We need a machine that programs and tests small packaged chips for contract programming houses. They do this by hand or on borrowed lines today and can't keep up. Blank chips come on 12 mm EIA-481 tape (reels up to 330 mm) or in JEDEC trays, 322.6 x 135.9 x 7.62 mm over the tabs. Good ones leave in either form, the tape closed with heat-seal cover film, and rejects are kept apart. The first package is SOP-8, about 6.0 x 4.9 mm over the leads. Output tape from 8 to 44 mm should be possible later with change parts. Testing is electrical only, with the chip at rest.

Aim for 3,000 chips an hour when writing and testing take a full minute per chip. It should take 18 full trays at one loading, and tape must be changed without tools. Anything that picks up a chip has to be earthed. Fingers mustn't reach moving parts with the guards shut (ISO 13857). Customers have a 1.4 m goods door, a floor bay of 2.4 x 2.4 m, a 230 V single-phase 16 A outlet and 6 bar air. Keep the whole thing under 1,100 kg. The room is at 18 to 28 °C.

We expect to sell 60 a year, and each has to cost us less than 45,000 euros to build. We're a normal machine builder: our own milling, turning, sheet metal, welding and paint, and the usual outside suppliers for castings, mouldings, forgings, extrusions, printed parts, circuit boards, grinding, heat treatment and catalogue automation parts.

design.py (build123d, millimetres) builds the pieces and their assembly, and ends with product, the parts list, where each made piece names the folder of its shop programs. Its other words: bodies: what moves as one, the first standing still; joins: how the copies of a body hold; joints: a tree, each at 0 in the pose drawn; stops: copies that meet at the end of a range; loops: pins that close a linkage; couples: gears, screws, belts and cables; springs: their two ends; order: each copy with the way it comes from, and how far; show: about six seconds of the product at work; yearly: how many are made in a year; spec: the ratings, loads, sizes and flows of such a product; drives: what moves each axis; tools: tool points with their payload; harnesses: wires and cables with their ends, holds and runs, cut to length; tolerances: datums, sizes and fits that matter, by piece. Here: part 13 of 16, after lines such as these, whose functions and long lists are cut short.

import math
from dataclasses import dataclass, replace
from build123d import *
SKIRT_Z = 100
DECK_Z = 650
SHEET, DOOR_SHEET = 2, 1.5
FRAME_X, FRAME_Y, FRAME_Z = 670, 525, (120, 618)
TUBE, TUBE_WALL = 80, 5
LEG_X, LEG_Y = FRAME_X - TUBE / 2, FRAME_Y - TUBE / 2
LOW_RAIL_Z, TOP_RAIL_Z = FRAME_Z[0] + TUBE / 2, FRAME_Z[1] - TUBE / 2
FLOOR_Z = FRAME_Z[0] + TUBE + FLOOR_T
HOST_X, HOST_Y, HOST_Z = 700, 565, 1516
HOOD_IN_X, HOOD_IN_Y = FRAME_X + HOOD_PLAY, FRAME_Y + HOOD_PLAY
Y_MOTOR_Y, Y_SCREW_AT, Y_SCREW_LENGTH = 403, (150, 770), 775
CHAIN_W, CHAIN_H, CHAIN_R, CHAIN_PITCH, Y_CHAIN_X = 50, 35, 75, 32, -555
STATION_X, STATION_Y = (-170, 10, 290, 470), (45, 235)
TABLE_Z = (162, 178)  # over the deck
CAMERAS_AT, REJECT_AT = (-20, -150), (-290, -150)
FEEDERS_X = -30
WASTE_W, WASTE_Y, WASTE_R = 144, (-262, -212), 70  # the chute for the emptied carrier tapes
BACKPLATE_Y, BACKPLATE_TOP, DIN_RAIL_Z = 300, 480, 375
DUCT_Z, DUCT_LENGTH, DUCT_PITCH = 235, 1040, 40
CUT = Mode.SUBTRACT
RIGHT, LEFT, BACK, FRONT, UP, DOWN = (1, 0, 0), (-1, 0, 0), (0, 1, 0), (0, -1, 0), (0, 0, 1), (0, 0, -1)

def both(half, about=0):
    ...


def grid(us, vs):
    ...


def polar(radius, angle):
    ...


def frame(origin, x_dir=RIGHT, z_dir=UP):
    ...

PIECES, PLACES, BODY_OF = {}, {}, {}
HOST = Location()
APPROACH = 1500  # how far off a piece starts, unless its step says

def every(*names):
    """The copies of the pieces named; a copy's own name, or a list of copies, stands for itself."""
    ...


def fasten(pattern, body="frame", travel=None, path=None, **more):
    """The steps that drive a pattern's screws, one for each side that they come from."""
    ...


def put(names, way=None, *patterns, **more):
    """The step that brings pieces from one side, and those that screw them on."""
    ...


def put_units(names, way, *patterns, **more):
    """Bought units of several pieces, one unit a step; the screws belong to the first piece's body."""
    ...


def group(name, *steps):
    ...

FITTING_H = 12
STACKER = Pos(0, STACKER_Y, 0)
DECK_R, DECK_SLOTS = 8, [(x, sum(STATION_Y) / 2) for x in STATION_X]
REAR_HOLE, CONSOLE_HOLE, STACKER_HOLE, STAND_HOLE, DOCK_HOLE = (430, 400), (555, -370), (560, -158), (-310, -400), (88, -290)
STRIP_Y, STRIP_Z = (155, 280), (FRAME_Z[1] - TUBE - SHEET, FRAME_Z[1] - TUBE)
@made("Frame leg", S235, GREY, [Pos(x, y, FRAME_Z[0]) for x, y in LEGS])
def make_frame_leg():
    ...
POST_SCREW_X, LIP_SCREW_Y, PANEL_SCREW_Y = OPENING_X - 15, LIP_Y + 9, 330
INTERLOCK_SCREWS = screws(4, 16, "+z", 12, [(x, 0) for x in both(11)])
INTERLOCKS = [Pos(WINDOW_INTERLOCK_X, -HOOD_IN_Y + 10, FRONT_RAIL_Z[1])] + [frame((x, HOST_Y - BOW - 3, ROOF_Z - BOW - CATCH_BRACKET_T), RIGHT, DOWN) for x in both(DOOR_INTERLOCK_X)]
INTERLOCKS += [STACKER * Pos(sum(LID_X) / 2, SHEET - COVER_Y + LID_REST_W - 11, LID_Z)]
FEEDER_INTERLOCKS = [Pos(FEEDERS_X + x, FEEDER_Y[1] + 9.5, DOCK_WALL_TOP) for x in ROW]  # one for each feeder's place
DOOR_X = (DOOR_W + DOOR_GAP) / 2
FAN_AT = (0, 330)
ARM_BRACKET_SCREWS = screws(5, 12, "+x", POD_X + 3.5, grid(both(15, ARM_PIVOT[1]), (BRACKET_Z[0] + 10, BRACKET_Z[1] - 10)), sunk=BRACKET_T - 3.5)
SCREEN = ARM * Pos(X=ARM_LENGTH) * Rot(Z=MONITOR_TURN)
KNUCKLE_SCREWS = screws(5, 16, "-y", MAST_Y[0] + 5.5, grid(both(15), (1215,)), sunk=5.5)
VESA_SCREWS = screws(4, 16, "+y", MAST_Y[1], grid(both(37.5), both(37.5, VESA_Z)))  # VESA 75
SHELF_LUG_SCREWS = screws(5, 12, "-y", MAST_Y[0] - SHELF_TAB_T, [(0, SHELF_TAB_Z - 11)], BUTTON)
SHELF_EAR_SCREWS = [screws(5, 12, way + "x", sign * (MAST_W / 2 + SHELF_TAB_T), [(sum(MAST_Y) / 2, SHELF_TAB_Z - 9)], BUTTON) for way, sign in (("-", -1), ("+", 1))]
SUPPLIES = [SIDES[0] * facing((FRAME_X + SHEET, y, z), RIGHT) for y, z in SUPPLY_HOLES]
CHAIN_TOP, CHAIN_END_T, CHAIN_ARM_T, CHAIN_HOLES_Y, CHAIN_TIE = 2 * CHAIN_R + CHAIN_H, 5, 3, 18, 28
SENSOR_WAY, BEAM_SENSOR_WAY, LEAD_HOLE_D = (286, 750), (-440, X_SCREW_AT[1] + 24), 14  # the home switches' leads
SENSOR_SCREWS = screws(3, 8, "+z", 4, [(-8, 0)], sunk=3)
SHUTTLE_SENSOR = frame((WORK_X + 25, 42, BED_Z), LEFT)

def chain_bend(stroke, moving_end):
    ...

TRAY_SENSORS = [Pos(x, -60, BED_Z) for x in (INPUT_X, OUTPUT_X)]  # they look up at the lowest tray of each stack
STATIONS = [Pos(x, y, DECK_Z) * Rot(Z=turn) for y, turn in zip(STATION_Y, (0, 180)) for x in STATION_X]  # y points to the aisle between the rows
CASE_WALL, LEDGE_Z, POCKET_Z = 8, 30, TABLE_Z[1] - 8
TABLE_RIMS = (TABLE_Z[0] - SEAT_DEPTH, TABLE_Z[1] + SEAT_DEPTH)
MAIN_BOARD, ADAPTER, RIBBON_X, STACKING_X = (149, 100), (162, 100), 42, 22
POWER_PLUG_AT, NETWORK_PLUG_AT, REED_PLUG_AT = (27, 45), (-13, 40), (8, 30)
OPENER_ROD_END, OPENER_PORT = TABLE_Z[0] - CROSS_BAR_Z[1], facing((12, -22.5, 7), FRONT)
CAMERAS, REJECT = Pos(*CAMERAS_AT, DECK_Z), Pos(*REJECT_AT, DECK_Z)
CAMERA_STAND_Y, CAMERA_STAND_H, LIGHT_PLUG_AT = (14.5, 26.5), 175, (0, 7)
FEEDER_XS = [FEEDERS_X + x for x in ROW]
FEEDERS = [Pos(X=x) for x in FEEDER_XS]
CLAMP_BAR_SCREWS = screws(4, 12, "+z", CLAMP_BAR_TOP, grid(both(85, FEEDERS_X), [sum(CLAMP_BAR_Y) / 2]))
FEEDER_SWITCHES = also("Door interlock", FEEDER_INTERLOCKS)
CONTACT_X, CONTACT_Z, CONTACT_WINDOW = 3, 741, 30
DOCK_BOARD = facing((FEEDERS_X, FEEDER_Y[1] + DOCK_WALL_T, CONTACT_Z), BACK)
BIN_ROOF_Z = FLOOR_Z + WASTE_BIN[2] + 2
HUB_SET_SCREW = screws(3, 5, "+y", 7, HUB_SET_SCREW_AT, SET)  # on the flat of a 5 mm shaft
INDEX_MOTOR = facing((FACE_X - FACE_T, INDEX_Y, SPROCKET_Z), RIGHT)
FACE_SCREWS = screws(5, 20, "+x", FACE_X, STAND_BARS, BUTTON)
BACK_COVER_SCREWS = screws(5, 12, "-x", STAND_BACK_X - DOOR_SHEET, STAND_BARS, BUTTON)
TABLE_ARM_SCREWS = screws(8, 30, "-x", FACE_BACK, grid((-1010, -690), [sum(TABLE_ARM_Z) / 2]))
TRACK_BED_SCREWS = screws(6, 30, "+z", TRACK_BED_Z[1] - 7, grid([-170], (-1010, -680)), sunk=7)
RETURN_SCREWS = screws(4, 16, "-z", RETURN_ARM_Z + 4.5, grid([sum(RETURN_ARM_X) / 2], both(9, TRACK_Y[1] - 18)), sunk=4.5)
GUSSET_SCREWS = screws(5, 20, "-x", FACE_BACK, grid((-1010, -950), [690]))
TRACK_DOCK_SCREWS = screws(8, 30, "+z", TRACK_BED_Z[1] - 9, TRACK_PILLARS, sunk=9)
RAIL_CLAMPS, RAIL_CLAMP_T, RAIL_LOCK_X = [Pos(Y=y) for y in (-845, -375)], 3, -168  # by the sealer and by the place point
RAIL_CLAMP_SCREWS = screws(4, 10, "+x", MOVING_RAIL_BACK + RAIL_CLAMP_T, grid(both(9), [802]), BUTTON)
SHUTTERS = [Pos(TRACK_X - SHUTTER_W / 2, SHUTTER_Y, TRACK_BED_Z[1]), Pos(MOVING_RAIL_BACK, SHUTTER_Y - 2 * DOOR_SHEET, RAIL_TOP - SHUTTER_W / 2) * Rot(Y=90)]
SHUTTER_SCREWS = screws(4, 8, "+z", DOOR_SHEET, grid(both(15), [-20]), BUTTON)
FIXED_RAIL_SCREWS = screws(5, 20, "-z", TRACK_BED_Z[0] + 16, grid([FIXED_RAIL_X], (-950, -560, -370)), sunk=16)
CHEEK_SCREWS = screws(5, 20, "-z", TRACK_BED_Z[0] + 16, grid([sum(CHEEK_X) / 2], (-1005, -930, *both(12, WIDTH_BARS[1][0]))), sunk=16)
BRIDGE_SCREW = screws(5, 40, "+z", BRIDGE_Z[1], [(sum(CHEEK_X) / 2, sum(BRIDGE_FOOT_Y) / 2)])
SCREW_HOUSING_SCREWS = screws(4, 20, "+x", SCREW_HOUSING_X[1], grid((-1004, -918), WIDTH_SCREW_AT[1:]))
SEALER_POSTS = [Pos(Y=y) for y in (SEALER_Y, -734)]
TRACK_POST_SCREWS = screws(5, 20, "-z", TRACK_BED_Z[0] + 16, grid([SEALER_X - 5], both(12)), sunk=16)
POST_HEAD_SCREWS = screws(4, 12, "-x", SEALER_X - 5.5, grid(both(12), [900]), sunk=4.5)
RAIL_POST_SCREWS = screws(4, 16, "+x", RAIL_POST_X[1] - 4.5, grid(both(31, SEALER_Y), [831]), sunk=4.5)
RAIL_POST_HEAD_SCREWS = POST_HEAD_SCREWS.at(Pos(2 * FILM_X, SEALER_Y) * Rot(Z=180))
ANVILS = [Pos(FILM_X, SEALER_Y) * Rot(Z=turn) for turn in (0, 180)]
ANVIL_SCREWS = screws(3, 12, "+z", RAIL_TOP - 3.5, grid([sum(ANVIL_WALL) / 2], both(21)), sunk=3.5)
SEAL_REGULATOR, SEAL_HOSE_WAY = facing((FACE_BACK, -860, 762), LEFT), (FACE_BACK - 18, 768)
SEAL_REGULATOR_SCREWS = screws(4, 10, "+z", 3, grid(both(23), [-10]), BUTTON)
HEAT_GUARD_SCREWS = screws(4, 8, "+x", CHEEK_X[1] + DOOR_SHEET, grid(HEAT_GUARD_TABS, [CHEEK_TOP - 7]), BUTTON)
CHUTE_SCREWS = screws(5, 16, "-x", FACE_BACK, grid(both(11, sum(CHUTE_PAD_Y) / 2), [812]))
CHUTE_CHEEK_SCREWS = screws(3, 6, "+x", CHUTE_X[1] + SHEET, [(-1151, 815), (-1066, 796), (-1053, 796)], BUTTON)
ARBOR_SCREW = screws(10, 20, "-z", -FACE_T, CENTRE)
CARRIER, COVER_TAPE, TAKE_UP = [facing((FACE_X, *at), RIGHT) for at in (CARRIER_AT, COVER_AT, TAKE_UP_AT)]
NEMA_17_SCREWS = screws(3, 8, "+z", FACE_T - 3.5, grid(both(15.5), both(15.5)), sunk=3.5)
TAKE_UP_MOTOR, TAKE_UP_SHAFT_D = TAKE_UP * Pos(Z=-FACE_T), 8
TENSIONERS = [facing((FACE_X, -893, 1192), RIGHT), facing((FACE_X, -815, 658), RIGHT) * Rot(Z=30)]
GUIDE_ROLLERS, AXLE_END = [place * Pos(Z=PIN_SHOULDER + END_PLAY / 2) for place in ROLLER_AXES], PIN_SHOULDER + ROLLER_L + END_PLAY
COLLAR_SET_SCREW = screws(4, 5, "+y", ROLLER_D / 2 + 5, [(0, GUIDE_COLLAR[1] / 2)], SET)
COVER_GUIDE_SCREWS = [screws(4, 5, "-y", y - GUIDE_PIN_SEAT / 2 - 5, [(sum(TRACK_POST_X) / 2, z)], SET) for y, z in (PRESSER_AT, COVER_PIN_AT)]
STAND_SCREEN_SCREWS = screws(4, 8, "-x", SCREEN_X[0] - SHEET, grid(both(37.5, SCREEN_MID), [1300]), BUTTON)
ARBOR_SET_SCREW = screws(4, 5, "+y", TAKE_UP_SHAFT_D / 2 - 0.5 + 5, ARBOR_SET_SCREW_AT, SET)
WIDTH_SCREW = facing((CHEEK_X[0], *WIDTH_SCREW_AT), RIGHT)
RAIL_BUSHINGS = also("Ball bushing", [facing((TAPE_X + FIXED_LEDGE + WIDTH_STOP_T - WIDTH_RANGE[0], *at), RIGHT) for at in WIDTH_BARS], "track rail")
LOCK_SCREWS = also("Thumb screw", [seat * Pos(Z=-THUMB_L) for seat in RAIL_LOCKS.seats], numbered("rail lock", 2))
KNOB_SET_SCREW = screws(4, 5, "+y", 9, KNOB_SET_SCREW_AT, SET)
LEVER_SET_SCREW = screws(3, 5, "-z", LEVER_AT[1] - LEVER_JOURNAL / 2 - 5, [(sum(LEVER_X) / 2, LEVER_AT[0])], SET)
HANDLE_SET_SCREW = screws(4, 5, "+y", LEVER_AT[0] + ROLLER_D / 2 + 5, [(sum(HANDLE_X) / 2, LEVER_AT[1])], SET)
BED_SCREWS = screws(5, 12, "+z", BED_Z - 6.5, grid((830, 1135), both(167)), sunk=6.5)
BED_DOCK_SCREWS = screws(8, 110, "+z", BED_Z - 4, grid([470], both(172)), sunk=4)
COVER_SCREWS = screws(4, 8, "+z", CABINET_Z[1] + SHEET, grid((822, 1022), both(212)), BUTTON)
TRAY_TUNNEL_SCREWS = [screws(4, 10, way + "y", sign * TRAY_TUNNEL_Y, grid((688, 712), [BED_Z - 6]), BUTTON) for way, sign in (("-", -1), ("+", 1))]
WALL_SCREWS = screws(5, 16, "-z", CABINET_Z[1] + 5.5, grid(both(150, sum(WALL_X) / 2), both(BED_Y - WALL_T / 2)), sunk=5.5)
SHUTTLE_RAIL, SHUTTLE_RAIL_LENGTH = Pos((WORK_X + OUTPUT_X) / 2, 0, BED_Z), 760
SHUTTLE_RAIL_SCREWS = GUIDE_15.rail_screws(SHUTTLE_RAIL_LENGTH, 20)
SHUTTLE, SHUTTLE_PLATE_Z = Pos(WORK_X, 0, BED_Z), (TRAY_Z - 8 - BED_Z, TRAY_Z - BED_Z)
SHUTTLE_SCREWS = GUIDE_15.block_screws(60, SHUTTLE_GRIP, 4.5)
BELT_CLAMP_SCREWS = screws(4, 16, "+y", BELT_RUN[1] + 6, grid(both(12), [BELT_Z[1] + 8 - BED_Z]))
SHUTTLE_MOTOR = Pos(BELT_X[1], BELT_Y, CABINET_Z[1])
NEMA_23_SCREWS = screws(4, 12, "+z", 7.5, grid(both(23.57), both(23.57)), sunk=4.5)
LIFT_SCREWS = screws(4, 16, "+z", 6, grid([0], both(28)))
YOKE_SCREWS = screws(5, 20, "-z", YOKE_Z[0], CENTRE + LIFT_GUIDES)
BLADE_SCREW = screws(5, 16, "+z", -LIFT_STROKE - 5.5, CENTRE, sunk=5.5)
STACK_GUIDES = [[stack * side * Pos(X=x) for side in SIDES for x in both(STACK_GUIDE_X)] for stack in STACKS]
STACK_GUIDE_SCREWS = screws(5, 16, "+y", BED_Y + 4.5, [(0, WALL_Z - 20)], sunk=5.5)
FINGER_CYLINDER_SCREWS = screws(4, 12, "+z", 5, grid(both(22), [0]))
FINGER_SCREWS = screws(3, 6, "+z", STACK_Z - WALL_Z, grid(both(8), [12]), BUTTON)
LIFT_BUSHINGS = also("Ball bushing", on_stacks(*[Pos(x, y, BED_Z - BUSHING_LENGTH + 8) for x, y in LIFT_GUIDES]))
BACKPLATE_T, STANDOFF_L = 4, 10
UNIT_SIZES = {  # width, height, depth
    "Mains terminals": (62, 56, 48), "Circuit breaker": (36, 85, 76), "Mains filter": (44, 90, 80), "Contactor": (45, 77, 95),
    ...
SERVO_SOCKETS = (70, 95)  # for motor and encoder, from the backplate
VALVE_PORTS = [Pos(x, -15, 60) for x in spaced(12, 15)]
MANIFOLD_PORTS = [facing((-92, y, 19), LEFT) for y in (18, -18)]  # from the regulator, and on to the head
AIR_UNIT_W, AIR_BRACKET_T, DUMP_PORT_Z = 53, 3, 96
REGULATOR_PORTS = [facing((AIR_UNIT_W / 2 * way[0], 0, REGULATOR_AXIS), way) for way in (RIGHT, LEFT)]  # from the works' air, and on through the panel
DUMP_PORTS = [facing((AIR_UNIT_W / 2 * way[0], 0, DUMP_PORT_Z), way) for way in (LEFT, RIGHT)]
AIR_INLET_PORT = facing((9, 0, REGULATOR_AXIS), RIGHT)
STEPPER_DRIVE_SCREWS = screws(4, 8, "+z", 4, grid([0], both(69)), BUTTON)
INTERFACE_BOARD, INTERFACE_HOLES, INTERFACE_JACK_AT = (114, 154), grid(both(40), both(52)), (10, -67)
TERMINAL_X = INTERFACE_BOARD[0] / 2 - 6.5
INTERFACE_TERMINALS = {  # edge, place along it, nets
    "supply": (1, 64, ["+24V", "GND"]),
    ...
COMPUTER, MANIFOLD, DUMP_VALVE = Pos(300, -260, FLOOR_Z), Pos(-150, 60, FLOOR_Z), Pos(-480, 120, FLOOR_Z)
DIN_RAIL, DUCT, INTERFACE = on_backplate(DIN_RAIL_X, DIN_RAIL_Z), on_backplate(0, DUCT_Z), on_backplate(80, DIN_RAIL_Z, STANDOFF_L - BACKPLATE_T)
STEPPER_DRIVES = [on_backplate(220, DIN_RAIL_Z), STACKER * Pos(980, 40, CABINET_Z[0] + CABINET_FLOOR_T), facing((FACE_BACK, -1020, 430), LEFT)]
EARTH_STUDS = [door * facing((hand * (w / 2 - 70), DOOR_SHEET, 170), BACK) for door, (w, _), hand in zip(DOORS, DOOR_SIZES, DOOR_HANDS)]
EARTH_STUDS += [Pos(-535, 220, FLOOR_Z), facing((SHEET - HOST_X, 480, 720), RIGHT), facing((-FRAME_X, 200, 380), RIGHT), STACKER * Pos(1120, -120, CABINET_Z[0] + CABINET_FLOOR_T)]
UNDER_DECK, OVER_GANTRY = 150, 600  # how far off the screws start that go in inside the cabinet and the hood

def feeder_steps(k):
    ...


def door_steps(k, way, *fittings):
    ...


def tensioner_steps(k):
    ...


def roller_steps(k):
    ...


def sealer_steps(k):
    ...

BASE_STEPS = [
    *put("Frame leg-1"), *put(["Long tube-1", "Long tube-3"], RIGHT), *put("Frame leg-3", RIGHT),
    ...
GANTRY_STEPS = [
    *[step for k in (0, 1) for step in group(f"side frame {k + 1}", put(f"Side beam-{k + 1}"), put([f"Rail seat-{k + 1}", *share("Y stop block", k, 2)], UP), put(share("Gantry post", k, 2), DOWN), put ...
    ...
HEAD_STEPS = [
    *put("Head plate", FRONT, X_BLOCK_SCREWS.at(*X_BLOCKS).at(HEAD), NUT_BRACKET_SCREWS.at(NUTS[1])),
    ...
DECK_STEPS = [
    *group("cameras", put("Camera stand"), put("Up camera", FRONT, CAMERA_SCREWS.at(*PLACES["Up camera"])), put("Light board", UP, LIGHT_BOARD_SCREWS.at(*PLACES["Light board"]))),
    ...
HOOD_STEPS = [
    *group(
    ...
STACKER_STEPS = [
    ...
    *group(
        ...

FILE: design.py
        group(
            "tray bed",
            put("Tray bed"), put(LIFT_BUSHINGS, UP), put(["Home sensor-3", every("Reflex sensor")[:2]], UP, SENSOR_SCREWS.at(SHUTTLE_SENSOR, *TRAY_SENSORS).at(STACKER)),
            put("Shuttle rail", UP, SHUTTLE_RAIL_SCREWS.at(STACKER * SHUTTLE_RAIL)), put("Shuttle block", LEFT), put("End buffer", UP),
            put(["Shuttle motor case", "Shuttle motor shaft"], DOWN, NEMA_23_SCREWS.at(STACKER * SHUTTLE_MOTOR)),
            put(["Shuttle pulley", "Shuttle idler"], UP), put("Idler axle-1", UP), put("Shuttle belt", in_place="wound"),
            put("Shuttle riser", UP), put("Belt clamp", UP, BELT_CLAMP_SCREWS.at(STACKER * SHUTTLE)), put("Shuttle plate", UP, SHUTTLE_SCREWS.at(STACKER * SHUTTLE)),
            put_units(["Lift actuator", "Lift rod"], DOWN, LIFT_SCREWS.at(*PLACES["Lift actuator"])),
            put("Lift bar", UP), put("Lift yoke", DOWN, YOKE_SCREWS.at(*PLACES["Lift yoke"])), put("Lift blade", UP, BLADE_SCREW.at(*PLACES["Lift blade"])),
            put("Stack wall", UP, WALL_SCREWS.at(STACKER)),
            put(["Tall guide", "Output guide"], UP, STACK_GUIDE_SCREWS.at(*STACK_GUIDES[0], *STACK_GUIDES[1]).at(STACKER)),
            put("Stack latch", UP), put("Latch pin", RIGHT),
            put_units(["Finger cylinder", "Finger slide"], UP, FINGER_CYLINDER_SCREWS.at(*PLACES["Finger cylinder"])),
            put("Finger plate", UP, FINGER_SCREWS.at(*PLACES["Finger plate"])),
        ),
        put("@tray bed", UP, BED_SCREWS.at(STACKER)),
        put("Chip tray-2", UP),
        group("tray cover", put("Tray cover"), put(["Lid lug", "Right lid lug", "Lid rest"], LEFT), put("Cover end", RIGHT),
              *[put(name, path=[[-8, 0, 0], [0, 0, -40], [-600, 0, 0]]) for name in ("End window tape", "End window")], put("Door interlock-4", UP, INTERLOCK_SCREWS.at(INTERLOCKS[3]))),
        put("@tray cover", RIGHT, COVER_SCREWS.at(STACKER)),
        group("tray lid", put("Lid top"), put("Lid rib", DOWN), put("Lid slat", FRONT), put("Bottom slat", FRONT), put("Interlock actuator-4", BACK)),
        put("@tray lid", path=[[0, -40, 16], [0, 0, 300]]), *[put([f"Lid pivot-{n}", f"Lid pivot barrel-{n}"], path=[[x, 0, 0], [0, -160, -30], [-600, 0, 0]]) for n, x in ((1, 35), (2, -35))],
        group("tray tunnel", put("Tray tunnel"), put("Tunnel plate", UP)), put("@tray tunnel", None, *[s.at(STACKER) for s in TRAY_TUNNEL_SCREWS], path=[[-40, 0, 0], [0, 0, 600]]),
    ),
    *put("@stacker", RIGHT), *fasten(BED_DOCK_SCREWS.at(STACKER), travel=OVER_GANTRY),
]

CONSOLE_STEPS = [
    *put("Arm bracket", RIGHT, ARM_BRACKET_SCREWS), *put("Dowel pin-1", UP), *put("Friction washer-1", UP),
    *group("arm", put("Monitor arm"), put("Pivot bush", UP)), *put("@arm", UP), *put("Wave washer-1", UP), *put("Arm pivot-1", UP),
    *group("mast", put("Monitor knuckle"), put("Dowel pin-2", UP), put("Friction washer-2", UP), put("Monitor mast", -SCREEN.y_axis.direction, KNUCKLE_SCREWS.at(SCREEN))),
    *put("@mast", None, path=[[0, 0, -10], [0, -300, 0]]), *put("Wave washer-2", UP), *put("Arm pivot-2", UP),
    *group("shelf", put("Keyboard shelf"), put(["Shelf lug", "Shelf ear"], BACK), put("Shelf handle", DOWN)),
    *put("@shelf", -SCREEN.y_axis.direction, SHELF_LUG_SCREWS.at(*PLACES["Shelf lug"]), *[s.at(SCREEN) for s in SHELF_EAR_SCREWS], body=["monitor"]),
    *put(["Monitor case", "Monitor screen"], FRONT, VESA_SCREWS.at(SCREEN)),
    *put(["Keyboard", "Mouse"], UP), *put("Cable grommet", RIGHT, travel=20),
]

FEEDER_STEPS = [step for k in range(len(FEEDERS)) for step in feeder_steps(k)] + put("Clamp bar", path=[[-200, 0, 0], [0, -APPROACH, 0]]) + fasten(CLAMP_BAR_SCREWS, path=[[0, 0, CLAMP_BAR_SCREWS.length + 1], [0, -100, 0], [5, 0, 0], [0, -APPROACH, 0]])

STAND_STEPS = [
    *group(
        "stand",
        put("Stand base"), put("Caster pad", DOWN), put("Stand shoulder", UP), put("Stand housing", UP), put("Corner bar", LEFT), put("Motor box", FRONT), put("Screen bracket", UP),
        put("Face plate", RIGHT, FACE_SCREWS),
        put_units(["Small caster fork", "Small caster wheel"], DOWN), put("Stand foot", DOWN),
        put(["Touch panel", "Heat controller", "Stand button", "Tape guide pin-3"], RIGHT), put("Stand switch", FRONT), put("Tension knob", UP),
        put(["Inspection monitor", "Inspection screen"], RIGHT, STAND_SCREEN_SCREWS),
        put(["Index motor case", "Index motor shaft"], LEFT, NEMA_17_SCREWS.at(INDEX_MOTOR)), put("Sprocket", RIGHT, HUB_SET_SCREW.at(*PLACES["Sprocket"])),
        put(["Take-up motor case", "Take-up motor shaft"], LEFT, NEMA_17_SCREWS.at(TAKE_UP_MOTOR)), put("Take-up arbor", RIGHT, ARBOR_SET_SCREW.at(TAKE_UP)), put("Small dowel pin-1", UP),
        put(["Table arm", "Exit chute", "Carrier arbor", "Cover arbor"], RIGHT, TABLE_ARM_SCREWS, CHUTE_SCREWS, ARBOR_SCREW.at(CARRIER, COVER_TAPE)),
        put("Chute cheek", RIGHT, CHUTE_CHEEK_SCREWS), put("Index knob", RIGHT, HUB_SET_SCREW.at(*PLACES["Index knob"])), put("Knob stem-2", RIGHT), put("Guide knob-2", RIGHT),
        put("Table gusset", RIGHT, GUSSET_SCREWS),
        *[tensioner_steps(k) for k in range(len(TENSIONERS))], *[roller_steps(k) for k in range(len(GUIDE_ROLLERS))],
        group(
            "track",
            put("Track bed"), put("Fixed tape rail", UP, FIXED_RAIL_SCREWS), put("Anvil-1", UP, ANVIL_SCREWS.at(ANVILS[0])), put("Width bar", RIGHT), put("Width stop-1", RIGHT),
            put("Return arm", DOWN, RETURN_SCREWS), put("Return wheel", RIGHT), put("Idler axle-2", RIGHT),
            group("moving rail", put("Moving tape rail"), put([RAIL_BUSHINGS, "Knob stem-1", "Width screw"], RIGHT), put("Guide knob-1", RIGHT), put("Anvil-2", UP, ANVIL_SCREWS.at(ANVILS[1])), put("Rail post", RIGHT, RAIL_POST_SCREWS),
                  put("Track shutter-2", RIGHT, SHUTTER_SCREWS.at(SHUTTERS[1]))),
            put("@moving rail", RIGHT), put("Rail clamp", RIGHT, RAIL_CLAMP_SCREWS.at(*RAIL_CLAMPS)), put(LOCK_SCREWS, UP), put("Track shutter-1", RIGHT, SHUTTER_SCREWS.at(SHUTTERS[0])),
            *[put(copy, RIGHT) for copy in every("Width stop")[1:]], put(["Track cheek", "Bar post"], RIGHT, CHEEK_SCREWS, BRIDGE_SCREW),
            put("Screw housing", RIGHT, SCREW_HOUSING_SCREWS), put("Width knob", RIGHT, KNOB_SET_SCREW.at(WIDTH_SCREW)),
            group("pinch lever", put("Pinch lever"), put(["Pinch roller", "Lever pin"], LEFT), put("Lever shaft", RIGHT, LEVER_SET_SCREW), put("Lift handle", RIGHT, HANDLE_SET_SCREW)),
            put("@pinch lever", path=[[-28, 0, 0], [0, -APPROACH, 0]]), put("Guide collar-4", RIGHT, COLLAR_SET_SCREW.at(PLACES["Guide collar"][3])),
            group("camera post", put("Camera post"), put(["Cover tape guide", "Cover tape presser"], RIGHT, *[s.at(SEALER_POSTS[1]) for s in COVER_GUIDE_SCREWS])),
            put("@camera post", UP), put("Track post", UP, TRACK_POST_SCREWS.at(*SEALER_POSTS)),
            *[sealer_steps(k) for k in (0, 1)], fasten(RAIL_POST_HEAD_SCREWS, "track rail"),
            put(["Tape camera", "Ring light"], UP, POST_HEAD_SCREWS.at(*SEALER_POSTS)), put("Film keeper", UP), put("Keeper screw", RIGHT),
            put("Heat guard", RIGHT, HEAT_GUARD_SCREWS), put("Pocket cover", path=[[0, 8, 0], [0, 0, 6], [200, 0, 0]]), put("Wing screw", UP),
        ),
        put("Spring post-1", RIGHT), put("@track", RIGHT, TRACK_BED_SCREWS), put("Pinch spring", path=[[0, 0, 40], [APPROACH, 0, 0]]),
        put("Stand drive", LEFT, STEPPER_DRIVE_SCREWS.at(STEPPER_DRIVES[2])), put("Seal regulator", LEFT, SEAL_REGULATOR_SCREWS.at(SEAL_REGULATOR)), put("Stand terminals", LEFT),
        put(["Carrier reel", "Take-up reel", "Cover tape reel"], RIGHT),
        put("Drag washer", RIGHT), put("Carrier collar", RIGHT), put("Star knob", DOWN, travel=60),
        put(["Take-up collar", "Cover collar"], RIGHT), put(every("Thumb screw")[:2], BACK, travel=25),
    ),
    *put("@stand", FRONT), *fasten(TRACK_DOCK_SCREWS, travel=OVER_GANTRY), *put("Stand back cover", LEFT, BACK_COVER_SCREWS),
]

LAST_STEPS = [step for k in (2, 3) for step in door_steps(k, BACK, put([f"Rear window tape-{k - 1}", f"Interlock actuator-{k}"], FRONT), put(f"Rear window-{k - 1}", FRONT))]

ORDER = BASE_STEPS + GANTRY_STEPS + HEAD_STEPS + DECK_STEPS + HOOD_STEPS + STACKER_STEPS + CONSOLE_STEPS + FEEDER_STEPS + STAND_STEPS + LAST_STEPS

# ================================================================ wiring and hoses
# A harness is a tree of routes, each written from the source outward; a hold's way is that of the route.
HARNESSES, TIES, ENDS = [], {}, {}
PLUG_LENGTHS = {"RJ45": 22, "pluggable": 10, "Micro-Fit": 8, "JST": 2, "IDC": 4.5, "M8": 30, "M23": 64, "USB-A": 24, "HDMI": 30, "C13": 44, "D-sub": 34, "ferrule": 5, "spade": 12, "ring": 11}
SOCKET_MOUTHS = {"RJ45": (12, 9), "USB-A": (12.5, 5), "HDMI": (14, 4.5), "C13": (24, 16)}
WIRE_D = {"4 mm2": 4.3, "2.5 mm2": 3.6, "1.5 mm2": 3, "0.75 mm2": 2.3, "0.25 mm2": 1.4, "0.25 mm2 PTFE": 1.2, "AWG26": 1.2, "AWG30": 0.8, "AWG30 PTFE": 0.8}
TIE_PITCH = 140
WIRE_COLOURS = {"PE": "green-yellow", "L": "black", "N": "light blue", "GND": "white"}
SIGNALS = ("_5V", "_0V", "_A", "_B")
CORE_COLOURS = ["brown", "white", "green", "yellow", "grey", "pink", "blue", "red", "black", "violet", "grey-pink", "red-blue", "white-green", "brown-green"]


@dataclass(eq=False)
class Spot:
    """An end or a hold. A bundle lies off its hold along normal; nets are those of an end's pins, in turn."""

    name: str
    at: Vector
    way: Vector
    words: dict
    normal: Vector = None
    nets: list = None
    plug: float = 0
    strip: bool = False

    def pin(self, net):
        if self.strip or net not in self.nets:
            self.nets.append(net)
            return str(len(self.nets))
        return str(self.nets.index(net) + 1)


def listed(vector):
    return [round(c, 2) + 0.0 for c in vector]


def seen(place, at, *ways):
    """A point and directions of a place, in the product's frame."""
    return (place * Pos(at)).position, *[(place * Pos(way)).position - place.position for way in ways]


def on_unit(copy, by, at, out, place=HOST, row=None, strip=False, **more):
    """The terminal, socket or lead of a bought unit; on a strip, each wire has a terminal of its own."""
    at, out, row = seen(place, at, out, row or (BACK if out[0] else RIGHT))
    return Spot(copy, at, out, {"on": copy, "by": by, "at": listed(at), "out": listed(out), "row": listed(row), **more}, None, [], PLUG_LENGTHS.get(by.split()[0], 0), strip)


def header(board, ref, by, at, out, place, nets=(), **more):
    at, out = seen(place, at, out)
    return Spot(f"{board} {ref}", at, out, {"board": board, "ref": ref, "out": listed(out), **more}, None, list(nets), PLUG_LENGTHS[by])


def fitting(copy, port):
    name, _, n = copy.rpartition("-")
    return on_unit(copy, "fitting", (0, 0, FITTING_H), UP, PLACES[name][int(n) - 1] * port)


def plug_pair(name, by, at, way, module):
    """The halves of an inline plug or hose coupler: that of the host's supply, and that of a module's lead."""
    halves = ((-Vector(way), "lead"), (Vector(way), "supply"))
    return [Spot(name, Vector(at), out, {"by": by, "at": listed(at), "out": listed(out), "mates": f"{module} {other}.{name}"}, None, [], PLUG_LENGTHS.get(by.split()[0], 0), True) for out, other in halves]


def stud(n, out):
    place = EARTH_STUDS[n - 1]
    return on_unit(f"Earth stud-{n}", "ring M5", (place * Pos(Z=2)).position, out, row=tuple(place.z_axis.direction))


def tie(copy, at, normal, way, place=HOST):
    at, normal, way = seen(place, at, normal, way)
    return Spot(f"tie {copy}", at, way, {"tie": copy}, normal)


def mount(copy, at, normal, way, place=HOST, **words):
    """A bonded tie mount, where the piece can have no slots."""
    return replace(tie(copy, at, normal, way, place), name=f"mount {copy}", words={"by": "glue", "on": copy, **words})


def holds(kind, copy, first, last, normal, place=HOST):
    """Evenly spaced ties or mounts along a straight stretch."""
    first, stretch = Vector(first), Vector(last) - Vector(first)
    count = math.ceil(stretch.length / TIE_PITCH)
    return [kind(copy, first + stretch * (k / count), normal, stretch.normalized(), place) for k in range(count + 1)]


def grip(name):
    return Spot(name, *seen(PLACES[name][0], (0, 0, -SHEET), UP), {"by": f"{name}-1", "after": f"{name}-1"}, Vector())


def fork(at, way, place=HOST):
    return Spot("fork", *seen(place, at, way), {}, Vector())


def route(*spots, **words):
    """Ends and holds in turn. A point between two leads the bundle; a number is the free length of a run that moves."""
    return spots, words


def cable(kind, d, a, b, nets="", amps=0.1):
    """Nets are parted by spaces; "A>B" changes its name on the way, and what follows a "#" tells like nets apart."""
    load = lambda net: 0 if net == "PE" else min(amps, 0.06) if net.endswith(SIGNALS) else amps
    cores = [[net.split("#")[0], a.pin(net.split(">")[0]), b.pin(net.split(">")[-1]), WIRE_COLOURS["PE"] if net == "PE" else colour, load(net)] for net, colour in zip(nets.split(), CORE_COLOURS)]
    return [(a, b, d, {"kind": kind, **({"d": d} if d else {}), **({"cores": cores} if cores else {})})]


def singles(size, a, b, nets, amps=0.1):
    cores = cable(size, 0, a, b, nets, amps)[0][3]["cores"]
    return [(a, b, WIRE_D[size], [net, first, second, f"{size} {WIRE_COLOURS.get(net.rstrip('01234'), 'dark blue')}", load]) for net, first, second, _, load in cores]


def hose(d, a, b):
    return cable(f"PU hose {d}x{ {4: 2.5, 6: 4, 8: 5}[d]}", d, a, b)


def network(a, b, kind="Cat6"):
    return cable(kind, 5.5, a, b)


def curve_length(points, first, last):
    """The length of a smooth line through points, which starts and ends in the directions given, and slack if it bends."""
    chords = [b - a for a, b in zip(points, points[1:])]
    ways = [first, *[(a.normalized() + b.normalized()).normalized() for a, b in zip(chords, chords[1:])], last]
    length = 0
    for start, chord, out, into in zip(points, chords, ways, ways[1:]):
        near, far = [chord.length * 2 / 3 / max(1 + way.dot(chord.normalized()), 0.8) for way in (out, into)]
        length += Edge.make_bezier(start, start + out * near, start + chord - into * far, start + chord).length
    return round(1.02 * length + 2) if length > (points[-1] - points[0]).length + 0.5 else round(1.008 * length)


def harness(name, routes, *leads, after=None):
    leads = [lead for some in leads for lead in some]
    runs = []
    for spots, words in routes:
        marks = [k for k, spot in enumerate(spots) if isinstance(spot, Spot)]
        runs += [(spots[i], spots[i + 1:j], spots[j], words) for i, j in zip(marks, marks[1:])]
    spots = list(dict.fromkeys(spot for a, _, b, _ in runs for spot in (a, b)))
    names = {spot: spot.name + f" {k + 1}" * (sum(other.name == spot.name for other in spots) > 1) for k, spot in enumerate(spots)}

    def path(spot, goal, before=None):
        onward = [b if a is spot else a for a, _, b, _ in runs if spot in (a, b) and before not in (a, b)]
        return [spot] if spot is goal else next(([spot, *rest] for other in onward if (rest := path(other, goal, spot))), None)

    paths = [(path(a, b), d) for a, b, d, _ in leads]
    spots = [spot for spot in spots if any(spot in way for way, _ in paths)]
    places = {spot: spot.at + spot.way * spot.plug for spot in spots}
    for spot in (spot for spot in spots if spot.nets is None):
        sizes = [d for way, d in paths if spot in way]
        across = math.hypot(*sizes) * (1.2 if len(sizes) > 1 else 1)
        places[spot] = spot.at + spot.normal * (across / 2 + 0.2)
        TIES.setdefault(spot.words.get("tie"), []).append((spot, across))
    for spot in (spot for spot in spots if spot.nets is not None):
        ENDS.setdefault(spot.words.get("on"), []).append(spot)

    def run(a, between, b, words):
        points = [Vector(point) for point in between if not isinstance(point, (int, float))]
        length = [n for n in between if isinstance(n, (int, float))] or [curve_length([places[a], *points, places[b]], a.way, b.way if b.nets is None else -b.way)]
        bundled = not words and sum(a in way and b in way for way, _ in paths) > 2 and length[0] > 120
        return {"via": [names[a], 0 if "chain" not in words and {"dressed", "in"} & set(words) else length[0], *map(listed, points), names[b]], **({"cover": "ties"} if bundled else words)}

    HARNESSES.append({
        "name": name,
        **({"after": after} if after else {}),
        "ends": {names[spot]: spot.words for spot in spots if spot.nets is not None},
        "holds": {names[spot]: {**spot.words, "at": listed(places[spot]), "along": listed(spot.way)} for spot in spots if spot.nets is None},
        "runs": [run(*parts) for parts in runs if parts[2] in spots],
        "wires": [[what[0], f"{names[a]}.{what[1]}", f"{names[b]}.{what[2]}", *what[3:]] for a, b, _, what in leads if isinstance(what, list)],
        "cables": [{**what, "from": names[a], "to": names[b]} for a, b, _, what in leads if isinstance(what, dict)],
    })


def tie_slots(name, width=3.2):
    """Cuts a pair of slots for each cable tie on a sheet."""
    for copy, place in zip(every(name), PLACES[name]):
        for spot, across in TIES.get(copy, []):
            with BuildSketch(Plane(place.inverse() * frame(spot.at, spot.way, spot.normal))) as s, Locations(*grid([0], both(math.ceil(across / 2) + width / 2 + 0.4))):
                SlotOverall(7, width)
            extrude(s.sketch, amount=-BACKPLATE_T, mode=CUT)


def socket_mouth(by):
    kind, *words = by.split()
    if kind == "pluggable":
        return float(words[0]) * int(words[1]) + 1, 8
    return (3 * int(words[0][2:]) + 1, 7) if kind == "Micro-Fit" else SOCKET_MOUTHS.get(kind)


def sockets(name):
    """Sinks the mouth of a socket for each plug on a unit."""
    for spot in ENDS[f"{name}-1"]:
        if mouth := socket_mouth(spot.words["by"]):
            with Locations(PLACES[name][0].inverse() * frame(spot.at, spot.words["row"], spot.way)):
                Box(*mouth, 2, align=(Align.CENTER, Align.CENTER, Align.MAX), mode=CUT)


# ---------------------------------------------------------------- places in the cabinet
# Wires between the units drop into the duct. Cables to the machine leave over the backplate's flange, and follow the cable strip and the cross tubes.
PROGRAMMER_LANE, STACKER_LANE, CONSOLE_LANE, GANTRY_LANE = [STRIP_Y[0] + y for y in (17, 45, 71, 103)]
STRIP_TIES = range(-440, 471, 130)  # between the cross tubes
MAINS_DEPTH, CONTROL_DEPTH = 18, 40
DRESSED, IN_DUCT = {"dressed": True}, {"dressed": True, "in": "Wiring duct-1"}

def unit_end(copy, side, depth, beside=0, by="ferrule", **more):
    """Terminals on the top (UP) or the underside (DOWN) of a unit on the backplate."""
    name, _, n = copy.rpartition("-")
    at = (PLACES[name][int(n) - 1].position.X + beside, BACKPLATE_Y + depth, DIN_RAIL_Z + side[2] * UNIT_SIZES[name][1] / 2)
    return on_unit(copy, by, at, side, strip="terminals" in name, **more)


def port(n):
    """The switch's ports count down its left column, then down its right."""
    return on_unit("Network switch-1", "RJ45", (14 - 28 * (n // 8), 15.5 * (3.5 - n % 8), UNIT_SIZES["Network switch"][2]), UP, PLACES["Network switch"][0], keyed="numbered sleeve")


def terminal(name):
    side, y, nets = INTERFACE_TERMINALS[name]
    nets = [net + "#2" * (net in nets[:k]) for k, net in enumerate(nets)]
    return header("Interface board-1", f"J{list(INTERFACE_TERMINALS).index(name) + 1}", "pluggable", (side * TERMINAL_X, y, 11), UP, INTERFACE, nets, keyed="coding pins", fitted_in_place=True)


def valve(n):
    return fitting("Valve manifold-1", VALVE_PORTS[n - 1])


def from_valves(outlets, goal):
    """The routes of hoses that leave the manifold together, in spiral wrap."""
    gathered = fork((outlets[0].at + outlets[-1].at) / 2 + (0, 0, 80), UP)
    return [*[route(outlet, gathered) for outlet in outlets], route(gathered, goal, cover="grey spiral")]


def computer(by, x, z):
    return on_unit("Computer-1", by, (x, 190, z), BACK, COMPUTER, keyed="numbered sleeve")


def flange(x):
    return tie("Backplate-1", (x, BACKPLATE_Y - 21, BACKPLATE_TOP), UP, FRONT)


def plate_front(x, z, way):
    return tie("Backplate-1", (x, BACKPLATE_Y - BACKPLATE_T, z), FRONT, way)


def bow(x):
    """The point by which a cable from a low unit swings out to the flange."""
    return x, BACKPLATE_Y + 34, BACKPLATE_TOP - 18


def strip(x, lane, way=RIGHT):
    return tie("Cable strip-1", (x, lane, STRIP_Z[0]), DOWN, way)


def tube(x, y, way=FRONT):
    n = min(range(4, 8), key=lambda n: abs(PLACES["Cross tube"][n - 1].position.X - x))
    return mount(f"Cross tube-{n}", (x, y, STRIP_Z[1]), DOWN, way)


def over_switch(x):
    return fork((x, BACKPLATE_Y + 125, BACKPLATE_TOP + 26), FRONT)


def patch(switch, over):
    """A patch cable's loop from its port to the bundle over the switch."""
    middle = (switch.at + over.at) / 2
    return route(switch, (middle.X, over.at.Y + min(52, over.at.Z - middle.Z + 2), middle.Z), over)


def ducted(ends, depth):
    """The routes from terminals down through the duct's nearest slots and along it, and the first and the last fork in it."""
    y, slot = BACKPLATE_Y + depth, {spot: (math.floor(spot.at.X / DUCT_PITCH) + 0.5) * DUCT_PITCH for spot in ends}
    forks = {x: fork((x + DUCT_PITCH / 2, y, DUCT_Z), RIGHT) for x in sorted(set(slot.values()))[:-1]}
    first, *_, last = forks.values()
    drops = [route(spot, (spot.at.X, y, spot.at.Z - 18 * abs(spot.way.Z)), (x, y, DUCT_Z + 28), (x, y, DUCT_Z), forks.get(x, last), **DRESSED) for spot, x in slot.items()]
    return [route(*forks.values(), **IN_DUCT), *drops], first, last


# ---------------------------------------------------------------- harnesses
SERVOS = ["Z servo drive-1", "Servo drive-1", "Servo drive-2"]


def wire_mains():
    under = lambda copy, beside=0: unit_end(copy, DOWN, MAINS_DEPTH, beside)
    feed, loads = under("Mains terminals-1", -18), under("Mains terminals-1", 20)
    breaker, mains_filter, contactor, backup, main, second, *drives = ends = [under(copy) for copy in every("Circuit breaker", "Mains filter", "Contactor", "Main supply", "Programmer supply", *SERVOS)]
    routes, left, right = ducted([feed, loads, *ends], MAINS_DEPTH)
    inlet, isolator = on_unit("Mains inlet-1", "ferrule", (0, 0, -24), DOWN, SUPPLIES[1]), on_unit("Isolator-1", "ferrule", (0, 0, -50), DOWN, SUPPLIES[0])
    floor, panel = stud(6, LEFT), stud(8, DOWN)
    low, high = fork((-585, 250, 260), UP), fork((-585, 250, 330), UP)
    routes += [route(left, (-585, left.at.Y, DUCT_Z), (-585, 250, DUCT_Z), low, high, (-585, 250, isolator.at.Z), isolator, **DRESSED), route(low, (-585, 250, 280), (-610, 250, inlet.at.Z), inlet, **DRESSED),
               route(low, (-585, 250, 245), (-580, 220, 215), (-565, 220, 206), floor, **DRESSED), route(high, (-585, 250, 345), (-666, 200, 345), panel, **DRESSED)]
    harness(
        "Mains", routes,
        singles("2.5 mm2", inlet, isolator, "L0 N0", 9), singles("2.5 mm2", isolator, breaker, "L1 N1", 9), singles("2.5 mm2", breaker, mains_filter, "L2 N2", 9), singles("2.5 mm2", mains_filter, feed, "L N PE", 9),
        singles("2.5 mm2", inlet, floor, "PE"), singles("2.5 mm2", floor, feed, "PE"), singles("2.5 mm2", feed, panel, "PE"),
        singles("1.5 mm2", loads, main, "L N PE", 3.5), singles("1.5 mm2", main, second, "L N PE", 1.2), singles("1.5 mm2", loads, contactor, "L N", 6),
        singles("1.5 mm2", contactor, backup, "L3 N3", 6), singles("1.5 mm2", backup, drives[0], "L4 N4", 6), singles("1.5 mm2", loads, drives[0], "PE"), *[singles("1.5 mm2", a, b, "L4 N4 PE", 5) for a, b in zip(drives, drives[1:])],
    )


def wire_control():
    under = lambda copy, beside=0: unit_end(copy, DOWN, CONTROL_DEPTH, beside)
    feed, loads = under("Fuse terminals-1", -24), under("Fuse terminals-1", 18)
    contactor, backup, main, second, safety, switch, stepper, *drives = ends = [under(copy) for copy in every("Contactor", "Main supply", "Programmer supply", "Safety relay", "Network switch", "Turn drive-1", *SERVOS)]
    supply, fans, watch = terminal("supply"), terminal("fans"), terminal("watch")
    routes, left, right = ducted([feed, loads, *ends, supply, fans, watch], CONTROL_DEPTH)
    leads = []
    for side, mouth, low_door, hood_door, nets in ((1, right, 1, 3, "VIN GND"), (-1, left, 2, 4, "VIN#2 GND#2")):
        inward, skin = (-side, 0, 0), HOST_Y - DOOR_SHEET
        corner = tie("Cabinet floor-1", (side * 555, 430, FLOOR_Z), UP, BACK)
        on_door = tie(f"Rear door-{low_door}", (side * 555, skin, 330), FRONT, UP)
        fan = on_unit(f"Cabinet fan-{low_door}", "lead", (side * (DOOR_X + 60), skin - 8, SKIRT_Z + FAN_AT[1] - 45), (side, 0, 0))
        low, high = stud(low_door, UP), stud(hood_door, DOWN)
        routes += [route(mouth, (side * 555, mouth.at.Y, DUCT_Z), (side * 555, 380, FLOOR_Z + 4), corner, **DRESSED),
                   route(corner, 235, (side * 535, 540, 270), on_door, mount(f"Rear door-{low_door}", (side * 470, skin, 385), FRONT, inward), fan),
                   route(on_door, low),
                   route(corner, mount(f"Frame leg-{3 + side}", (side * (FRAME_X - TUBE), LEG_Y, 300), inward, UP), mount(f"Frame leg-{3 + side}", (side * (FRAME_X - TUBE), LEG_Y, 440), inward, UP),
                         (side * 525, 430, 515), mount("Long tube-4", (side * 460, FRAME_Y - TUBE, TOP_RAIL_Z), FRONT, UP), (side * (REAR_HOLE[0] + 10), REAR_HOLE[1] + 12, DECK_Z - 4),
                         mount("Deck-1", (side * 505, 455, DECK_Z), UP, (*polar(1, 90 - side * 50), 0)), tie(f"{'Right' if side > 0 else 'Left'} rear post-1", (side * POST_SCREW_X, HOOD_IN_Y, 715), FRONT, UP),
                         215, (side * 535, 495, 780), high)]
        leads += [singles("0.25 mm2", fans, fan, nets, 0.17), singles("2.5 mm2", feed, low, "PE"), singles("2.5 mm2", feed, high, "PE")]
    dump = on_unit("Dump valve-1", "M8 4", (-AIR_UNIT_W / 2, 16, DUMP_PORT_Z - 14), LEFT, DUMP_VALVE)
    routes.append(route(left, (-570, left.at.Y, DUCT_Z), (-570, 310, FLOOR_Z + 2), *[tie("Cabinet floor-1", (-570, y, FLOOR_Z), UP, FRONT) for y in (290, 170)], (-570, dump.at.Y, FLOOR_Z + 2), (-585, dump.at.Y, dump.at.Z), dump, **DRESSED))
    harness(
        "Control", routes, *leads,
        singles("4 mm2", main, feed, "+24V GND", 16), singles("2.5 mm2", second, feed, "+12V GND", 7), singles("0.75 mm2", loads, stepper, "SAFE GND", 3),
        singles("1.5 mm2", loads, contactor, "+24V", 9), singles("1.5 mm2", contactor, backup, "LINK", 9), singles("1.5 mm2", backup, loads, "SAFE", 9),
        singles("0.25 mm2", safety, contactor, "MIRROR1", 0.01), singles("0.25 mm2", contactor, backup, "MIRROR2", 0.01), singles("0.25 mm2", backup, safety, "MIRROR3", 0.01),
        singles("0.75 mm2", loads, supply, "+24V GND", 3.3), singles("0.75 mm2", loads, switch, "+24V GND", 1.3), singles("0.75 mm2", loads, safety, "+24V GND", 0.6),
        singles("0.75 mm2", safety, contactor, "ENABLE1 GND", 0.2), singles("0.75 mm2", safety, backup, "ENABLE2#2 GND#3", 0.2),
        *[singles("0.25 mm2", a, b, "QUICK_STOP ENABLE1 ENABLE2 GND#2", 0.05) for a, b in zip([safety, *drives], drives)],
        singles("0.25 mm2", watch, safety, "VIN SAFETY_OK", 0.01), singles("0.25 mm2", watch, dump, "VIN#2 AIR_OK", 0.01), singles("0.25 mm2", safety, dump, "ENABLE2 GND#2"),
    )


def wire_air():
    inlet, supply = on_unit("Air inlet-1", "fitting", (0, 0, -24), DOWN, SUPPLIES[2]), fitting("Valve manifold-1", MANIFOLD_PORTS[0])
    (live, switched), elbow = [fitting("Dump valve-1", port) for port in DUMP_PORTS], fitting("Air inlet-1", AIR_INLET_PORT)
    filtered = fitting("Filter regulator-1", REGULATOR_PORTS[1])
    harness("Filtered air", [route(filtered, elbow)], hose(8, filtered, elbow))
    harness("Air inlet", [route(inlet, live)], hose(8, inlet, live))
    harness("Air supply", [route(switched, tie("Cabinet floor-1", (-330, 85, FLOOR_Z), UP, RIGHT), supply)], hose(8, switched, supply))
    board, plug = terminal("valves"), on_unit("Valve manifold-1", "D-sub 15", (60, 53, 44), BACK, MANIFOLD)
    way = route(board, (125, 350, 455), flange(105), (92, 236, 462), plate_front(60, 375, DOWN), plate_front(0, 280, LEFT), plug)
    harness("Valves", [way], cable("12x0.14 cable", 6.5, board, plug, " ".join(board.nets), 0.05))


def wire_computer():
    mains, power = unit_end("Mains terminals-1", UP, 25, 18), computer("C13", -135, 40)
    floor = [*holds(tie, "Cabinet floor-1", (-390, 215, FLOOR_Z), (60, 215, FLOOR_Z), UP), tie("Cabinet floor-1", (power.at.X, 110, FLOOR_Z), UP, FRONT)]
    harness("Computer mains", [route(mains, bow(-476), flange(-470), (-470, 232, 462), plate_front(-470, 320, DOWN), *floor, power)], cable("3x1 cable", 7, mains, power, "L N PE", 1.1))
    switch, lan, motion, first = port(13), computer("RJ45", -110, 140), computer("RJ45", -60, 140), unit_end("Turn drive-1", UP, 36, -38, "RJ45")
    trunk = [flange(175), tube(175, 110)]
    harness("Computer network", [route(switch, over_switch(50).at, *trunk, lan), route(first, trunk[0]), route(trunk[1], motion)], network(switch, lan), network(motion, first))
    switch, board = port(15), header("Interface board-1", "J12", "RJ45", (INTERFACE_JACK_AT[0], INTERFACE_JACK_AT[1] - 11, 8), FRONT, INTERFACE)
    harness("Interface network", [route(switch, (20, 470, 280), (65, 400, 245), board)], network(switch, board))
    drives = ["Turn drive-1", *SERVOS]
    for n, pair in enumerate(zip(drives, drives[1:]), 1):
        a, b = [on_unit(copy, "RJ45", (0, 30 * (-1) ** n, UNIT_SIZES[copy[:-2]][2]), UP, PLACES[copy[:-2]][int(copy[-1]) - 1], keyed="numbered sleeve") for copy in pair]
        harness(f"Drive bus {n}", [route(a, b)], network(a, b))


def wire_programmers():
    for k, at in enumerate(STATIONS):
        n = k + 1
        for side, low, high in ((-1, "J2", "J1"), (1, "J3", "J3")):
            outward = listed(seen(at, (0, 0, 0), (side, 0, 0))[1])
            a = header(f"Programmer board-{n}", low, "IDC", (side * RIBBON_X, 0, LEDGE_Z), UP, at, exit=outward)
            b = header(f"Base board-{n}", high, "IDC", (side * RIBBON_X, 0, POCKET_Z), DOWN, at, exit=outward)
            harness(f"Ribbon {n} {low}", [route(a, 145, seen(at, (side * 65, 0, 100))[0], b)], cable("ribbon 40-way", 0, a, b), after=f"Pressing plate-{n}")
        reed = on_unit(f"Opener cylinder-{n}", "lead", (20, 0, TABLE_Z[0] - 34), DOWN, at)
        plug = header(f"Programmer board-{n}", "J5", "JST", (*REED_PLUG_AT, LEDGE_Z + 8), UP, at, ["OPEN", "GND"])
        harness(f"Reed switch {n}", [route(reed, seen(at, (24, 10, 85))[0], plug)], singles("AWG26", reed, plug, "OPEN GND", 0.01), after=f"Pressing plate-{n}")
    for half, name in enumerate(("Left programmers", "Right programmers")):
        supply, ports, over = unit_end("Fuse terminals-1", UP, 44, (-18, 18)[half], pitch=4), over_switch((-70, -15)[half]), flange((-85, -20)[half])
        trunk = [over, *[strip(x, PROGRAMMER_LANE) for x in STRIP_TIES[4:7]]] if half else [over]
        outlets = [valve(4 * half + n) for n in range(2, 6)]
        routes, leads = [route(supply, *trunk), route(ports, over), *(from_valves(outlets, trunk[1]) if half else [])], []
        for column in (2 * half, 2 * half + 1):
            riser = fork((*DECK_SLOTS[column], DECK_Z - 65), UP)
            routes.append(route(trunk[column] if half else over, (STATION_X[column] - 25 * half, STRIP_Y[0] + 4, STRIP_Z[0] - 14), riser))
            routes += [] if half else from_valves(outlets[2 * column:2 * column + 2], riser)
            for row in range(2):
                k, way = column + 4 * row, 2 * column + row
                at, board = STATIONS[k], f"Programmer board-{k + 1}"
                switch, air = port(way + 4 * half), outlets[way % 4]
                power = header(board, "J1", "Micro-Fit", (POWER_PLUG_AT[0], MAIN_BOARD[1] / 2, LEDGE_Z + 6), BACK, at, ["+12V", "GND"])
                jack = header(board, "J6", "RJ45", (NETWORK_PLUG_AT[0], MAIN_BOARD[1] / 2 + 1, LEDGE_Z + 8), BACK, at)
                cylinder = fitting(f"Opener cylinder-{k + 1}", OPENER_PORT)
                routes += [patch(switch, ports), *[route(riser, seen(at, (x / 2, 106, 5))[0], plug) for plug, x in ((power, POWER_PLUG_AT[0]), (jack, NETWORK_PLUG_AT[0]))],
                           route(riser, mount("Deck-1", (35, 95, -5), LEFT, UP, at), seen(at, (35, 105, 110))[0], mount(f"Socket table-{k + 1}", (26, 74, TABLE_RIMS[0]), DOWN, FRONT, at), cylinder)]
                leads += [cable("2x0.5 cable", 4.8, supply, power, "+12V GND", 0.7), network(switch, jack), hose(4, air, cylinder)]
        harness(name, routes, *leads)


def wire_deck():
    light, feeder, ports = terminal("light"), terminal("feeder"), over_switch(-43)
    trunk = [*[tube(125, y) for y in (60, -35)], fork((CAMERAS_AT[0] + 100, CAMERAS_AT[1], 545), LEFT)]
    lamp = header("Light board-1", "J1", "JST", (*LIGHT_PLUG_AT, CAMERA_STAND_H - 6), DOWN, CAMERAS, ["+24V", "STROBE", "GND"])
    dock = header("Dock board-1", "J1", "Micro-Fit", (0, 0, 10), UP, DOCK_BOARD, ["+24V", "GND", "FEEDER_A", "FEEDER_B"], after="@dock")
    routes = [route(ports, flange(-52), *trunk), route(light, flange(130), trunk[0]), route(feeder, (20, 366, 452), flange(10), trunk[0]),
              route(trunk[-1], seen(CAMERAS, (0, 0, -25))[0], mount("Camera stand-1", (0, CAMERA_STAND_Y[0], 28), FRONT, UP, CAMERAS), lamp),
              route(trunk[1], tube(125, -125), tube(120, -215), (98, -272, 545), (*DOCK_HOLE, DECK_Z - 10), mount("Waste apron-1", (FEEDERS_X + 42, WASTE_Y[0] - DOOR_SHEET, CONTACT_Z), FRONT, LEFT), dock)]
    leads = [cable("3x0.14 cable", 3.5, light, lamp, "VIN>+24V STROBE GND"), cable("4x0.5 cable, twisted in pairs", 5.8, feeder, dock, "+24V_FEEDER>+24V GND FEEDER_A FEEDER_B", 2)]
    for k, place in enumerate(PLACES["Up camera"]):
        switch, jack = port(4 + k), on_unit(f"Up camera-{k + 1}", "RJ45", (0, 0, -42), DOWN, place, keyed="numbered sleeve")
        routes += [patch(switch, ports), route(trunk[-1], jack)]
        leads.append(network(switch, jack))
    harness("Cameras and feeders", routes, *leads, after="@cameras")


def wire_feeder_interlocks():
    safety, sensor = unit_end("Safety relay-1", UP, 14, pitch=4), sensor_lead("Reflex sensor", 3)
    switches = [on_unit(copy, "lead", (-12, 11, 5), BACK, place, pitch=1.5) for copy, place in zip(FEEDER_SWITCHES, FEEDER_INTERLOCKS)]
    roof = [mount("Bin roof-1", (x, y, BIN_ROOF_Z + SHEET), UP, way) for x, y, way in ((-185, -80, FRONT), (-170, -220, FRONT), (-90, -320, RIGHT), (20, -320, RIGHT))]
    apron = [mount("Waste apron-1", (x + 6, WASTE_Y[0] - DOOR_SHEET, 770), FRONT, LEFT) for x in FEEDER_XS]
    routes = [route(safety, flange(-195), tube(-222, 130), tube(-222, 30), *roof, (DOCK_HOLE[0], DOCK_HOLE[1] - 5, DECK_Z - 10), (DOCK_HOLE[0] - 8, -280, 735), *apron[::-1], cover="sleeve"),
              route(roof[0], sensor), *[route(hold, switch) for hold, switch in zip(apron, switches)]]
    chain, nets = [safety, *switches, safety], ["TEST1 TEST2", *[f"DOCKED{n}_A DOCKED{n}_B" for n in (1, 2, 3, 4)]]
    harness("Feeder interlocks", routes, *[singles("0.25 mm2", a, b, pair, 0.01) for a, b, pair in zip(chain, chain[1:], nets)],
            cable("3x0.14 cable", 3, safety, sensor, "+24V GND BIN_FULL", 0.02), after="@waste chute")


def phases(axis):
    return f"{axis}_U {axis}_V {axis}_W PE"


def encoder(axis):
    return f"{axis}_5V {axis}_0V {axis}_A {axis}_B"


def stepper_leads(axis):
    return f"{axis}_A+ {axis}_A- {axis}_B+ {axis}_B- {encoder(axis)}"


def servo_ends(copy):
    return [unit_end(copy, UP, depth, by=by) for depth, by in zip(SERVO_SOCKETS, ("pluggable 5.08 4", "pluggable 3.81 7"))]


def sensor_lead(name, n):
    return on_unit(f"{name}-{n}", "lead", (-14, 0, 3.5), LEFT, PLACES[name][n - 1], pitch=1)


def in_chain(chain, stroke, moving_end, fixed, moving):
    """The route through an energy chain, from the tie on its fixed bracket to that on its moving one."""
    ahead = (moving.at - fixed.at).dot(fixed.way)
    return route(fixed, round(2 * (chain_bend(stroke, moving_end) + CHAIN_TIE) - ahead + math.pi * CHAIN_R), moving, chain=True, **{"in": chain})


def in_channel(channel, first, second, middle, radius):
    """A quarter turn about a point, from one tie to the next."""
    points = [middle + first.way * ahead - second.way * aside for aside, ahead in (polar(radius, angle) for angle in range(18, 90, 18))]
    return route(first, *points, second, **{"in": channel})


def wire_y_axis():
    power, signals = servo_ends("Servo drive-1")
    motor, sensor = on_unit("Y motor case-1", "lead", (Y_SCREW_AT[0] + 40, Y_MOTOR_Y + 80, Y_SCREW_AT[1]), RIGHT), sensor_lead("Home sensor", 1)
    riser, deck = fork((*REAR_HOLE, 560), UP), mount("Deck-1", (320, REAR_HOLE[1], DECK_Z), UP, LEFT)
    routes = [route(power, riser, (REAR_HOLE[0] - 12, REAR_HOLE[1], DECK_Z), deck, motor), route(signals, riser),
              route(deck, mount("Deck-1", (245, 340, DECK_Z), UP, FRONT), (228, 298, 715), (Y_SCREW_AT[0] + 42, SENSOR_WAY[0], SENSOR_WAY[1]), sensor)]
    harness("Y axis", routes, cable("4x0.75 screened cable", 7, power, motor, phases("Y"), 4.2), cable("4x0.14 screened cable", 5, signals, motor, encoder("Y")),
            cable("3x0.14 cable", 3, signals, sensor, "Y_24V GND Y_HOME", 0.02))
